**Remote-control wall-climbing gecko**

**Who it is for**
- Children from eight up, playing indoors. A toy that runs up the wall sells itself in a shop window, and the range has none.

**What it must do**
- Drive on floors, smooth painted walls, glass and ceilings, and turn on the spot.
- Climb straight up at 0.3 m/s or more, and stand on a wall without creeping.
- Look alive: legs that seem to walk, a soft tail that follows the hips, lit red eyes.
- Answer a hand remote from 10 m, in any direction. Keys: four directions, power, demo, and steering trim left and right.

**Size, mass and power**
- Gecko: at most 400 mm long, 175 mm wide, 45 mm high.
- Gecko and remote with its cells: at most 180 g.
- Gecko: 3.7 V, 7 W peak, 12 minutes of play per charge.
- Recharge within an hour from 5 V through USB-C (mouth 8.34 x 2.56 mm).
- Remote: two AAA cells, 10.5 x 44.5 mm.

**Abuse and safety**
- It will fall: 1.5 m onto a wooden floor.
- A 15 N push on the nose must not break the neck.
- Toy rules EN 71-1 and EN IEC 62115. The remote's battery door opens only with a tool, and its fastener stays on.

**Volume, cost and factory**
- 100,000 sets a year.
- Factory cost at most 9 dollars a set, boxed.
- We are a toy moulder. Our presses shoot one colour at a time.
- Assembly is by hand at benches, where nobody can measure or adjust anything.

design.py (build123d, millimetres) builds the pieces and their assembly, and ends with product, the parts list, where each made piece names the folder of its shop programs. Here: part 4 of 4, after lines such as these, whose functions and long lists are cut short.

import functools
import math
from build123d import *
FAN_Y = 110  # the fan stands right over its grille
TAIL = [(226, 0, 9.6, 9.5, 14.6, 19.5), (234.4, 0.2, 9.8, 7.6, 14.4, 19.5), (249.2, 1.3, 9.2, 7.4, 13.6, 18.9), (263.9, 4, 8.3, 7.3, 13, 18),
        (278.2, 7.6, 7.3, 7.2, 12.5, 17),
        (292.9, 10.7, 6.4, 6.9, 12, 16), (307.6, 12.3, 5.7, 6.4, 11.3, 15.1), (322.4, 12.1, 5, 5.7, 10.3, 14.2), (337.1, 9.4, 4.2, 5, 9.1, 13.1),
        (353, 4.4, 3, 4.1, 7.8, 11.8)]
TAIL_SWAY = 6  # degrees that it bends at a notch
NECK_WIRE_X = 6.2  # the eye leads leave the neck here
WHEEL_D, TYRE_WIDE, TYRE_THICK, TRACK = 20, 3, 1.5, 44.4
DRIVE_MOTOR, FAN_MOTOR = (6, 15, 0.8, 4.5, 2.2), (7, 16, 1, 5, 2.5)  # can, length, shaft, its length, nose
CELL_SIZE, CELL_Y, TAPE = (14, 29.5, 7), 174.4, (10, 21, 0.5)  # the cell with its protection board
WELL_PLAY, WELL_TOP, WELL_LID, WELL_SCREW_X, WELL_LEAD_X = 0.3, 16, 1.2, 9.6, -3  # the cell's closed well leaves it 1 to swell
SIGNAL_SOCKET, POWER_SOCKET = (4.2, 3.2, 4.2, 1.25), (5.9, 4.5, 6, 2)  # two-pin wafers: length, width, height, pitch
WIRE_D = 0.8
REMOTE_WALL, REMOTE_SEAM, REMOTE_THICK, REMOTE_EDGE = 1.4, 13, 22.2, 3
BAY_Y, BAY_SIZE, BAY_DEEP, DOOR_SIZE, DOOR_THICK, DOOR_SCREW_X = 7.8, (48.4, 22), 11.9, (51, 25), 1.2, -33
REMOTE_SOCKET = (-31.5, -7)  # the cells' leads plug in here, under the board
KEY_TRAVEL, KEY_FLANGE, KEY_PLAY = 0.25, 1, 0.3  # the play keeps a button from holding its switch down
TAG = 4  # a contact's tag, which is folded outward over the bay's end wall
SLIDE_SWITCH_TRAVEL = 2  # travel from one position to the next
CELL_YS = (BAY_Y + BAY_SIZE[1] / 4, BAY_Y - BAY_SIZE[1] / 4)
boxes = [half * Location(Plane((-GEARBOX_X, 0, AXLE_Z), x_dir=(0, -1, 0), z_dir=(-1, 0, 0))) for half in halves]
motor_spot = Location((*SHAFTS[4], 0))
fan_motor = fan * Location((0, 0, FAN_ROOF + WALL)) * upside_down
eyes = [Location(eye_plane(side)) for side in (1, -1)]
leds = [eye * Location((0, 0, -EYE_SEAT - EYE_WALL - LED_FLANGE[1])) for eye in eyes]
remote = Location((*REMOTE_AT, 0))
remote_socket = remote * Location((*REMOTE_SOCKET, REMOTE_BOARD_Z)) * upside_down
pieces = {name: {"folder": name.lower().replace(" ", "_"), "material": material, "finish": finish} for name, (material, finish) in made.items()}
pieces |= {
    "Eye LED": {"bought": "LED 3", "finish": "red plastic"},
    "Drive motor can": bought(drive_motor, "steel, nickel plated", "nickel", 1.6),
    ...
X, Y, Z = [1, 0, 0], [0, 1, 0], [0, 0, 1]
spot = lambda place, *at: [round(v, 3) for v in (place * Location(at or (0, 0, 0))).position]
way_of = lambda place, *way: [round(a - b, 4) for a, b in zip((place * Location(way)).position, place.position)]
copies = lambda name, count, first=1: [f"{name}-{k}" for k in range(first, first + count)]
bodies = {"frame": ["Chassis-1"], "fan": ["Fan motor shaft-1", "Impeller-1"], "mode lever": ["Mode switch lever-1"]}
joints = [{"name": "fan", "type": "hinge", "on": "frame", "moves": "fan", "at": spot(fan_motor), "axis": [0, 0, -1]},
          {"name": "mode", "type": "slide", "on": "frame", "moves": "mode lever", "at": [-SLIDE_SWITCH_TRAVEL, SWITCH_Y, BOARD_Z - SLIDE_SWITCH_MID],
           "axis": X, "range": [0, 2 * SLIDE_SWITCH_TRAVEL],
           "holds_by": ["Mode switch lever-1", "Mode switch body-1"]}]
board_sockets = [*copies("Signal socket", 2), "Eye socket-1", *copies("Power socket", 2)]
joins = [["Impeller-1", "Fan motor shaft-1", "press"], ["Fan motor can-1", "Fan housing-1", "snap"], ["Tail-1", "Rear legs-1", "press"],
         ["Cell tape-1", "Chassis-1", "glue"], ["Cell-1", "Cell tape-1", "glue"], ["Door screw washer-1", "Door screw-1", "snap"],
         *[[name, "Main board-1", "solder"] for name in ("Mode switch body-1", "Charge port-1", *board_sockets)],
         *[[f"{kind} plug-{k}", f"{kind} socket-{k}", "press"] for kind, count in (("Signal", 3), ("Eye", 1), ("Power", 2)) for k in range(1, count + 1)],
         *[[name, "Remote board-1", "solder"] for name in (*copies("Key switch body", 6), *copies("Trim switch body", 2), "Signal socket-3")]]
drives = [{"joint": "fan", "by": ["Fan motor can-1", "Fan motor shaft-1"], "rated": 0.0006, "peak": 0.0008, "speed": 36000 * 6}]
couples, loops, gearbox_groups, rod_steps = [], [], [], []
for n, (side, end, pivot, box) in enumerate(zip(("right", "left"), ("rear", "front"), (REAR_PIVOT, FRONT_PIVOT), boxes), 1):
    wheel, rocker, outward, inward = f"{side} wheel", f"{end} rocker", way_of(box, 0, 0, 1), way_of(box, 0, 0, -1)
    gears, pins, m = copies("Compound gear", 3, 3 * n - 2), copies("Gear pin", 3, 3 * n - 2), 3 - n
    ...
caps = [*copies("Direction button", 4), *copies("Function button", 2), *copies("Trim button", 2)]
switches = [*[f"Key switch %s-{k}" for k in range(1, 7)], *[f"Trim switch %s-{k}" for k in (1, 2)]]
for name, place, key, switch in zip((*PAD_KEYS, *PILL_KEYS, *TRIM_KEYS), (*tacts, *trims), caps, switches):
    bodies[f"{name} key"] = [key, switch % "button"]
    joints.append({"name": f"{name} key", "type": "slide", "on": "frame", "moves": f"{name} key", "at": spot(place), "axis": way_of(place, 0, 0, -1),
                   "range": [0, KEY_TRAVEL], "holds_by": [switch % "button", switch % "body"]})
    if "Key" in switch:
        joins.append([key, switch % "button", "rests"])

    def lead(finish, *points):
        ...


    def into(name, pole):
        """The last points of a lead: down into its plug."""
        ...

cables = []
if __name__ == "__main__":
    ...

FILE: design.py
    for pole, colour, tag_y in ((-1, "red pvc", CELL_YS[1]), (1, "black pvc", CELL_YS[0])):
        beside = lambda *points: [(x + pole * (WIRE_D / 2 + 0.02), y, z) for x, y, z in points]
        right, left = (spot(box * motor_spot, pole * 1.2, 0, 0.4 - DRIVE_MOTOR[1]) for box in boxes)
        fan_end = spot(fan_motor, pole * 1.2, 0, 0.4 - FAN_MOTOR[1])
        cell_end = CELL_Y - CELL_SIZE[1] / 2
        cables += [lead(colour, right, (right[0] + 2.6, *right[1:]), *beside((12, 127.6 - pole, 27), (12.2, 123, 28.4)), *into("right motor", pole)),
                   lead(colour, left, (left[0] - 2.6, *left[1:]), *beside((-10, 150.4 + pole, 26), (-5, 146, 26.4), (2.6, 141, 28), (5, 133, 31), (5.4, 124, 30.4)),
                        *into("left motor", pole)),
                   lead(colour, fan_end, (fan_end[0], FAN_Y + 0.6, 31.9), *beside((-1.4, 114.4, 32.6), (-6, 118, 32.2), (-9, 119.5, 30.6)), *into("fan", pole)),
                   lead(colour, *beside((WELL_LEAD_X, cell_end, 14.4), (WELL_LEAD_X, cell_end - 4, 14.4), (-2.8, 147, 15.6), (-2.6, 141, 22), (-2.4, 136.4, 29.6),
                                        (-2.2, 130, 31.8), (-2.2, 122.6, 31)), *into("cell", pole))]
        near, far = ([spot(place, -pole * 1.27, 0, z) for z in (-4, -6)] for place in leds)  # the right eye is looped from the left one's legs
        cables += [lead(colour, *near, *beside((5, 40, 17), (NECK_WIRE_X - 0.4, 48, 19), (NECK_WIRE_X, 55, 19.8), (NECK_WIRE_X, 60, 19.6), (NECK_WIRE_X - 0.4, 65, 17.4),
                                               (NECK_WIRE_X - 0.4, 70, 16.6), (NECK_WIRE_X - 0.4, 74.6, 16.8), (6.4, 77.2, 19.6), (8, 84, 23.6), (12, 95, 27.6)), *into("eyes", pole)),
                   lead(colour, *far, (0, far[1][1], 13.4), (near[1][0], near[1][1], 14.6), near[0])]
        tag_x, (x, y), z = 1 - BAY_SIZE[0] / 2 - TAG, REMOTE_SOCKET, 4.6 + pole * (WIRE_D / 2 + 0.02)
        loop = [(tag_x, tag_y, BAY_DEEP), (tag_x, tag_y - 1.6, 9.6 + pole), (tag_x - 0.2, -1, z + 2), (tag_x + 1.2, -5.6, z), (-22, -7.2, z), (-10, -7.4, z), (-7, -10, z),
                (-10, -12.6, z), (-26, -12.4, z), (x + pole * 0.6, y - 2.4, z)]
        cables.append(lead(colour, *[spot(remote, *p) for p in loop], *[spot(remote_socket, pole * SIGNAL_SOCKET[3] / 2, 0, SIGNAL_SOCKET[2] + rise) for rise in (3.4, 1.2)]))

    # ------------------------------------------------------------ order of assembly
    down = lambda *names, travel=40: {"put": list(names), "from": Z, "travel": travel}
    up = lambda *names, travel=30: {"put": list(names), "from": [0, 0, -1], "travel": travel}
    # The contacts go in with straight tags, which are then folded outward and take the leads. The back lies open side up, with the trim buttons in their seats;
    # the front, whose board traps its buttons, is plugged in beside it and laid on it. The door screw's thread passes its washer as it is first driven.
    remote_steps = [{"put": ["@remote back"]}, down("@remote front"), up(*copies("Remote screw", 4)), up(*copies("AAA cell", 2)), up("Door screw washer-1"),
                    {"put": ["Battery door-1"], "turn": {"at": spot(remote, DOOR_SIZE[0] / 2, BAY_Y, REMOTE_WALL), "axis": Y, "angle": -12},
                     "path": [[-3, 0, -0.64], [0, 0, -15]]}, up("Door screw-1")]
    # Gears and bearings are greased as they go in. The two pivot screws free the shell; under it the cell, the board and each drive come out, and the fan after them.
    order = [*gearbox_groups,
             {"group": "fan unit", "steps": [{"put": ["Fan housing-1"]}, down("Fan motor can-1", "Fan motor shaft-1"), up("Impeller-1")]},
             {"group": "main board", "steps": [{"put": ["Main board-1"]}, up("Mode switch body-1", "Mode switch lever-1"), up("Charge port-1"),
                                               down(*board_sockets)]},
             *[{"group": f"eye {n}", "steps": [{"put": [f"Eye-{n}"]}, {"put": [f"Eye LED-{n}"], "from": way_of(place, 0, 0, -1), "travel": 10}]}
               for n, place in enumerate(eyes, 1)],
             {"group": "head", "steps": [{"put": ["Head-1"]},
                                         *[{"put": [f"@eye {n}"], "path": [way_of(place, 0, 0, -4.8), [0, 0, -30]]} for n, place in enumerate(eyes, 1)],
                                         up("Mouth piece-1"), up("Jaw-1"), up(*copies("Jaw screw", 3))]},
             {"group": "rear end", "steps": [{"put": ["Rear legs-1"]}, down("Tail-1")]},
             {"group": "remote board", "steps": [{"put": ["Remote board-1"]}, *[(up if "Trim" in s else down)(s % "body", s % "button") for s in switches],
                                                 up("Signal socket-3")]},
             {"group": "remote front", "steps": [{"put": ["Remote front-1"]}, up(*caps[:6]), up("@remote board"), up(*copies("Remote board screw", 3)),
                                                 up("Signal plug-3")]},
             {"group": "remote back", "steps": [{"put": ["Remote back-1"]}, up("Bridge contact-1", "Minus contact-1", "Plus contact-1"), down(*caps[6:])]},
             {"group": "remote", "steps": remote_steps},
             {"put": ["Chassis-1"]}, up("Base plate-1"), up(*copies("Base screw", 4)), down("@fan unit"), down(*copies("Fan screw", 2)),
             down("@right drive"), down("@left drive"), down(*copies("Gearbox screw", 4)), down("@main board"), down(*copies("Board screw", 3)),
             down("Cell tape-1"), down("Cell-1"), down("Cell cover-1"), down(*copies("Cell cover screw", 2)),
             down("Front legs-1"), down("@rear end"), *rod_steps, down("@head"), down(*copies("Signal plug", 2), "Eye plug-1", *copies("Power plug", 2)),
             down("Shell-1", travel=45), up(*copies("Pivot screw", 2)), up(*copies("Side skirt", 2)), up(*copies("End skirt", 2)), down("@remote")]

    bend, stride = TAIL[2], math.pi * WHEEL_D / 2
    walk = lambda k, count: {"move": {"roll": round(count * stride, 1), "fan": 1080 * (k + 1), "tail": TAIL_SWAY * (-1) ** k}, "seconds": 0.45, "steady": True}
    show = [{"move": {"mode": 2 * SLIDE_SWITCH_TRAVEL}, "seconds": 0.4}, {"light": True, "seconds": 0.3},
            {"move": {"fan": 1080, "forward key": KEY_TRAVEL}, "seconds": 0.6},
            *[walk(k, k) for k in range(1, 7)], {"move": {"forward key": 0, "backward key": KEY_TRAVEL}, "seconds": 0.2},
            *[walk(k, 12 - k) for k in range(7, 11)], {"move": {"backward key": 0, "tail": 0}, "seconds": 0.3}]

    product = {
        "name": "Wall-climbing remote-control gecko", "yearly": 100000,
        "pieces": pieces, "bodies": bodies, "joins": joins, "joints": joints, "loops": loops, "couples": couples, "drives": drives,
        "rolls": {"along": [0, -1, 0], "wheels": [["right wheel", "Tyre-1"], ["left wheel", "Tyre-2"]]},
        "cables": cables, "order": order, "beside": ["Remote back-1"],
        "limbs": [{"name": "tail", "of": "Tail-1", "box": [[-20, bend[0], 0], [30, 360, 25]], "at": [bend[1], bend[0], bend[5]], "axis": Z,
                   "range": [-TAIL_SWAY, TAIL_SWAY]}],
        "show": show,
        "spec": {"grams": 140, "volts": 3.7, "watts": 7, "run_hours": 0.2}}
